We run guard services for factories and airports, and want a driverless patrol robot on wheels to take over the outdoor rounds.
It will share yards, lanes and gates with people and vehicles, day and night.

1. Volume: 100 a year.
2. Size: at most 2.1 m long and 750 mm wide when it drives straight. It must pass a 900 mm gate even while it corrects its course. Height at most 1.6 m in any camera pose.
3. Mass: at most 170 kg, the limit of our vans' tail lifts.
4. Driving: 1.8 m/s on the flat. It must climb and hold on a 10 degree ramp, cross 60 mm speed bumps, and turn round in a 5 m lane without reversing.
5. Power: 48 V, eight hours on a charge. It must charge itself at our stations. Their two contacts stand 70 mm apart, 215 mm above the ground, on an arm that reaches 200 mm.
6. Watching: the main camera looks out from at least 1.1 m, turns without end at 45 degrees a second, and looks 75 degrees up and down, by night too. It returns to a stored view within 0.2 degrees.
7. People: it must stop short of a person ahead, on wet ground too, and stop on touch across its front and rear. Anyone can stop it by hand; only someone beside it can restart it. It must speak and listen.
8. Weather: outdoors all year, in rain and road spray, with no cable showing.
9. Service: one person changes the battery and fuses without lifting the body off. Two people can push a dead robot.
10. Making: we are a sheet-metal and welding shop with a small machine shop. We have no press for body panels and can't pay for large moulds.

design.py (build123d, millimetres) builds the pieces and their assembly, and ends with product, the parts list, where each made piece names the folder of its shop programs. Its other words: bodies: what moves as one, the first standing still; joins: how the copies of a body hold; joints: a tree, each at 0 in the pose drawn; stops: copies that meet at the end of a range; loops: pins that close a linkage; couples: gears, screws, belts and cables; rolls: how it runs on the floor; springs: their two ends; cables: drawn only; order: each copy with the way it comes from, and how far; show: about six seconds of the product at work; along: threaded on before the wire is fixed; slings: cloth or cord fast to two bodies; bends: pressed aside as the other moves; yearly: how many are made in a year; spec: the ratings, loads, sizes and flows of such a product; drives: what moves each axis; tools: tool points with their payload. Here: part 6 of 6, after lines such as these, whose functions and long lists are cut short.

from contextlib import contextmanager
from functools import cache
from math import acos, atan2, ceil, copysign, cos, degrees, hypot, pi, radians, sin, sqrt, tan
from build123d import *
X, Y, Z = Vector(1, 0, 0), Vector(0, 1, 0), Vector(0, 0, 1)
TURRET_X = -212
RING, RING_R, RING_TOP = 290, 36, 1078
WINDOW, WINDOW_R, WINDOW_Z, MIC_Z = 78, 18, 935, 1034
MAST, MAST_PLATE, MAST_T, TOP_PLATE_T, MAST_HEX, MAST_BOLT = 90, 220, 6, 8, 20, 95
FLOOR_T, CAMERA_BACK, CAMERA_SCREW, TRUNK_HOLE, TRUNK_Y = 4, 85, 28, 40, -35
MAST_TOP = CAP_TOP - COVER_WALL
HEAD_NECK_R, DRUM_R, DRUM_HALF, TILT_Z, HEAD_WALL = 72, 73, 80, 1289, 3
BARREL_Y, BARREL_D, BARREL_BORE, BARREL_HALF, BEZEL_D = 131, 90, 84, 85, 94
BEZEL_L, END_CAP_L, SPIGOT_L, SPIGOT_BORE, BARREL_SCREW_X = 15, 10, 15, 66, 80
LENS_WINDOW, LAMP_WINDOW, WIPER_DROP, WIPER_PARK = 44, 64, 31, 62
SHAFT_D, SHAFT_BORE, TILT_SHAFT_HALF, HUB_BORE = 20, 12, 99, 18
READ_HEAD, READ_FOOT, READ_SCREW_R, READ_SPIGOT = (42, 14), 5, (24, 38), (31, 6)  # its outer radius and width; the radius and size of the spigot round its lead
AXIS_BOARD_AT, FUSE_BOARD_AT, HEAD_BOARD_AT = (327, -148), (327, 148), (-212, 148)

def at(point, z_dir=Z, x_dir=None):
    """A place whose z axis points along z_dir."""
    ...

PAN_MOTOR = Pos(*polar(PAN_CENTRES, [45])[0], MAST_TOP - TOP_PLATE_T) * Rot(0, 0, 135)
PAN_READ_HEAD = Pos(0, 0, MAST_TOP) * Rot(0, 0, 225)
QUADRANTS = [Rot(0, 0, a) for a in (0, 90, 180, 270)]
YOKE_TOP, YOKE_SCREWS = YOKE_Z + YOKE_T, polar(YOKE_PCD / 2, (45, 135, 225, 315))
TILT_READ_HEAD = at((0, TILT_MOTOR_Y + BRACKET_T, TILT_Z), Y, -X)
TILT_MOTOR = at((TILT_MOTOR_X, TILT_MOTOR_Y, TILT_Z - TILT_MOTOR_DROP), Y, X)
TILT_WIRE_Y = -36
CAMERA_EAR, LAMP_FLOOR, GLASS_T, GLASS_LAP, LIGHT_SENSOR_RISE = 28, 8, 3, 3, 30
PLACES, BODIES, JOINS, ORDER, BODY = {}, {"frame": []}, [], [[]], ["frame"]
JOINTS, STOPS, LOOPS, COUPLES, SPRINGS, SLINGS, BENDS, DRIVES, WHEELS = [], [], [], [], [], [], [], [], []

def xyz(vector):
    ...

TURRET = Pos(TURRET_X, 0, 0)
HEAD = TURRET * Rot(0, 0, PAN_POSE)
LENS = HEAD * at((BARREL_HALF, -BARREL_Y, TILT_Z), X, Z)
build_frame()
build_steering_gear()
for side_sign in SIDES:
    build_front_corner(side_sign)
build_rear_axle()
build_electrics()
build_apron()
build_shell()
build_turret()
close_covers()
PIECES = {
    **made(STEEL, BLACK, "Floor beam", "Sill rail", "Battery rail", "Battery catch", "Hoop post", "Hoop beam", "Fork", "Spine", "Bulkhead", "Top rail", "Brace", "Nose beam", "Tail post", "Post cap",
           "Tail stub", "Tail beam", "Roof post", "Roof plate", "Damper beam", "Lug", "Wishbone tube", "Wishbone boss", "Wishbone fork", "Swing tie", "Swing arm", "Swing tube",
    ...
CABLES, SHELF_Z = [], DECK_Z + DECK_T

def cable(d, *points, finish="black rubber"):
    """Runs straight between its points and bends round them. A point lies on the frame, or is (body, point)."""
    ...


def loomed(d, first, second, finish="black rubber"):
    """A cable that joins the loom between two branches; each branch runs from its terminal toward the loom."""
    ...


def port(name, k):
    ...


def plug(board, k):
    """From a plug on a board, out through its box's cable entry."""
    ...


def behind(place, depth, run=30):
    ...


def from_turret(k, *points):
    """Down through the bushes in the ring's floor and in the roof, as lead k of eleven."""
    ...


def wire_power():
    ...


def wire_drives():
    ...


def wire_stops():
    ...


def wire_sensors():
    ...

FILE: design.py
def wire_turret():
    for k, quadrant in enumerate(QUADRANTS):
        camera = behind(TURRET * quadrant * at((CAMERA_BACK, 0, WINDOW_Z), X), 0, CAMERA_BACK - 14)
        loomed(4, from_turret((0, 3, 6, 8)[k], *camera), port("Network switch", k), "grey rubber")
    loomed(3, from_turret(1, *behind(TURRET * at((RING / 2, 0, MIC_Z), X), 20, 110)), port("Computer", 6))
    loomed(5, from_turret(4, (TURRET_X - 4, 4, MAST_TOP - 30)), port("Network switch", 4), "grey rubber")
    for k, way, socket_number in ((2, (4, 4), 2), (5, (-4, -4), 5)):  # tilt motor; tilt encoders
        loomed(4, from_turret(k, (TURRET_X + way[0], way[1], MAST_TOP - 30)), plug(HEAD_BOARD_AT, socket_number))
    for k, x, socket_number in ((9, -88, 1), (10, -95, 4)):  # pan motor; pan encoder
        tail = (TURRET * PAN_MOTOR * Pos(x, 0, -32.25 if socket_number == 1 else -28.5)).position
        loomed(4, from_turret(k, tail, tail - Z * 70, (TURRET_X + 9, 5 * k - 55, 990)), plug(HEAD_BOARD_AT, socket_number))
    spigot = Pos(READ_SPIGOT[0], 0)
    cable(2.5, *behind(TURRET * PAN_READ_HEAD * spigot, TOP_PLATE_T + 1, 64), tail - Z * 36, tail)  # the pan axis's encoder joins the lead of the motor's

    def head(body, *points):
        return [(body, (HEAD * Pos(p)).position) for p in points]

    rise = lambda x, y: head("pan", (x, y, MAST_TOP + 14), (x, y, YOKE_TOP + 7))
    cable(3, *rise(-2, -2), *head("pan", (-36, -40, YOKE_TOP + 7), (-36, -42, TILT_MOTOR.position.Z), (-36, -24, TILT_MOTOR.position.Z)))
    cable(2.5, *rise(-2.5, 2.5), *head("pan", (-20, -33, YOKE_TOP + 7), *reversed(behind(TILT_READ_HEAD * spigot, TOP_PLATE_T + 1, 38))))
    # Above the slip ring the leads are loose cores in a sleeve, and get their plugs when they have been threaded.
    camera = lambda z: [(0, -TILT_SHAFT_HALF - 7, TILT_Z + z), (-40, -TILT_SHAFT_HALF - 7, TILT_Z + z), (-40, -BARREL_Y, TILT_Z + z), (BARREL_HALF - 95, -BARREL_Y, TILT_Z + z)]
    lamp = lambda z: [(0, BARREL_Y, TILT_Z + z), (BARREL_HALF - 60, BARREL_Y, TILT_Z + z)]
    cable(2.5, *head("tilt", *reversed(camera(3)), *lamp(3)))  # the camera switches the lamp
    for s, end in ((-1, camera(0)), (1, lamp(0))):
        cable(2.5, *rise(2.5, 2.5 * s), *head("pan", (6, TILT_WIRE_Y + 2 * s, YOKE_TOP + 7), (46, TILT_WIRE_Y + 2 * s, 1245)),
              *head("tilt", (34, TILT_WIRE_Y + 1.5 * s, TILT_Z), (-2, TILT_WIRE_Y + 1.5 * s, TILT_Z), *end))
    for x, depth in ((-WIPER_DROP, -30), (LIGHT_SENSOR_RISE, BEZEL_L - 9)):
        cable(3, *(("tilt", (LENS * Pos(p)).position) for p in ((x / 4, 0, -95), (x / 4, 0, -115), (x, 0, -115), (x, 0, depth))))


wire_power()
wire_drives()
wire_stops()
wire_sensors()
wire_turret()

product = {
    "name": "Wheeled security patrol robot",
    "yearly": 100,
    "pieces": PIECES,
    "bodies": BODIES,
    "joins": JOINS,  # screws in tapped holes also take thread locker
    "joints": JOINTS,
    "stops": STOPS,
    "loops": LOOPS,
    "couples": COUPLES,
    "springs": SPRINGS,
    "slings": SLINGS,
    "bends": BENDS,
    "drives": DRIVES,
    "rolls": {"along": [1, 0, 0], "wheels": WHEELS},
    "tools": [{"on": "Lens bezel-1", "at": xyz(LENS.position), "payload_kg": 1}],  # an estimate: what a heavier camera may add to the drawn one
    # 48 V, 40 A: battery plug > fuse box > contactor > traction controller > battery; phases (60 A peak) to the motor, and its encoder's lead back.
    # Charging, 15 A: socket and dock > a fuse and a diode each in the charge selector > 20 A fuse in the fuse box > battery plug. Neither input can make the other live.
    #   Dock, each pole: plate > its stud > ring terminal > 2.5 mm2 lead (red on the left, black on the right) > the selector's second socket.
    # 48 V, 15 A: fuse box, through the relay that the key works > both converters > battery.
    # 24 V, 10 A: converter > safety controller, shelf board and amplifier. Safety controller > brake coil (1 A, both poles switched, a varistor across it, its armature switch
    #   read back), and through two relay contacts in series > deck board > steering motor (limit 4 A) and encoder.
    #   Shelf board: pan motor, its encoder and the angle encoder on its axis, and through the slip ring those of tilt (limit 1.2 A each). The angle encoders close the position loops.
    # Stops, 24 V: the button's and the freewheel switch's two contacts, all three edges and the socket's pilot > safety controller > brake coil, contactor coil (with its mirror
    #   contact back), the traction controller's torque off, the deck board's supply, and the gates of both boards (4.5 mA loops). A stop drops them all without the computer,
    #   and they stay off until the reset button has been pressed and let go. The keyed handle on the apron opens the brake by its cable; while it is out, no reset is taken.
    # Speed: the drive encoder's second output and the nose lidar's field outputs > safety controller. The field reaches 1600 ahead; a wet stop from 2.2 m/s takes 1400.
    #   Over 0.15 m/s with something in the field, or in reverse, is a stop. With one edge pressed, a reset frees only that creep, away from it; no button mutes an edge.
    # 12 V, 20 A: converter > 15 A inlet fuse on the fuse board > computer, switch, router, sonar controller, and lamps and fans, which the computer switches (10 A in all).
    # Ethernet with power: switch > both lidars, four fixed cameras, and through the slip ring the illuminator and the zoom camera, whose board reads the light sensor and switches lamp and wiper.
    # Computer: CAN to the traction controller and axis boards; the safety controller's state, inertial unit, sonar controller (six chains of probes), amplifier (two speakers), microphone.
    "cables": CABLES,
    "order": ORDER[0],  # weldments are painted between their last weld and their first fitting, and the leads of shell and turret are plugged in through the left window
    "show": [
        {"move": {"roll": 500, "pan": 42}, "seconds": 1.5},
        {"move": {"right steer": 25, "tilt": 35}, "seconds": 1},
        {"move": {"right steer": -25, "pan": 222, "tilt": -20}, "seconds": 2},
        {"move": {"right steer": 0, "wiper": -105, "tilt": 0}, "seconds": 0.8},
        {"move": {"roll": 1000, "pan": 360, "wiper": 0}, "seconds": 1.7},
    ],
    "spec": {"size": [1820, 660, 1360], "grams": 130000, "volts": 48, "run_hours": 8},  # the mass is an estimate
}
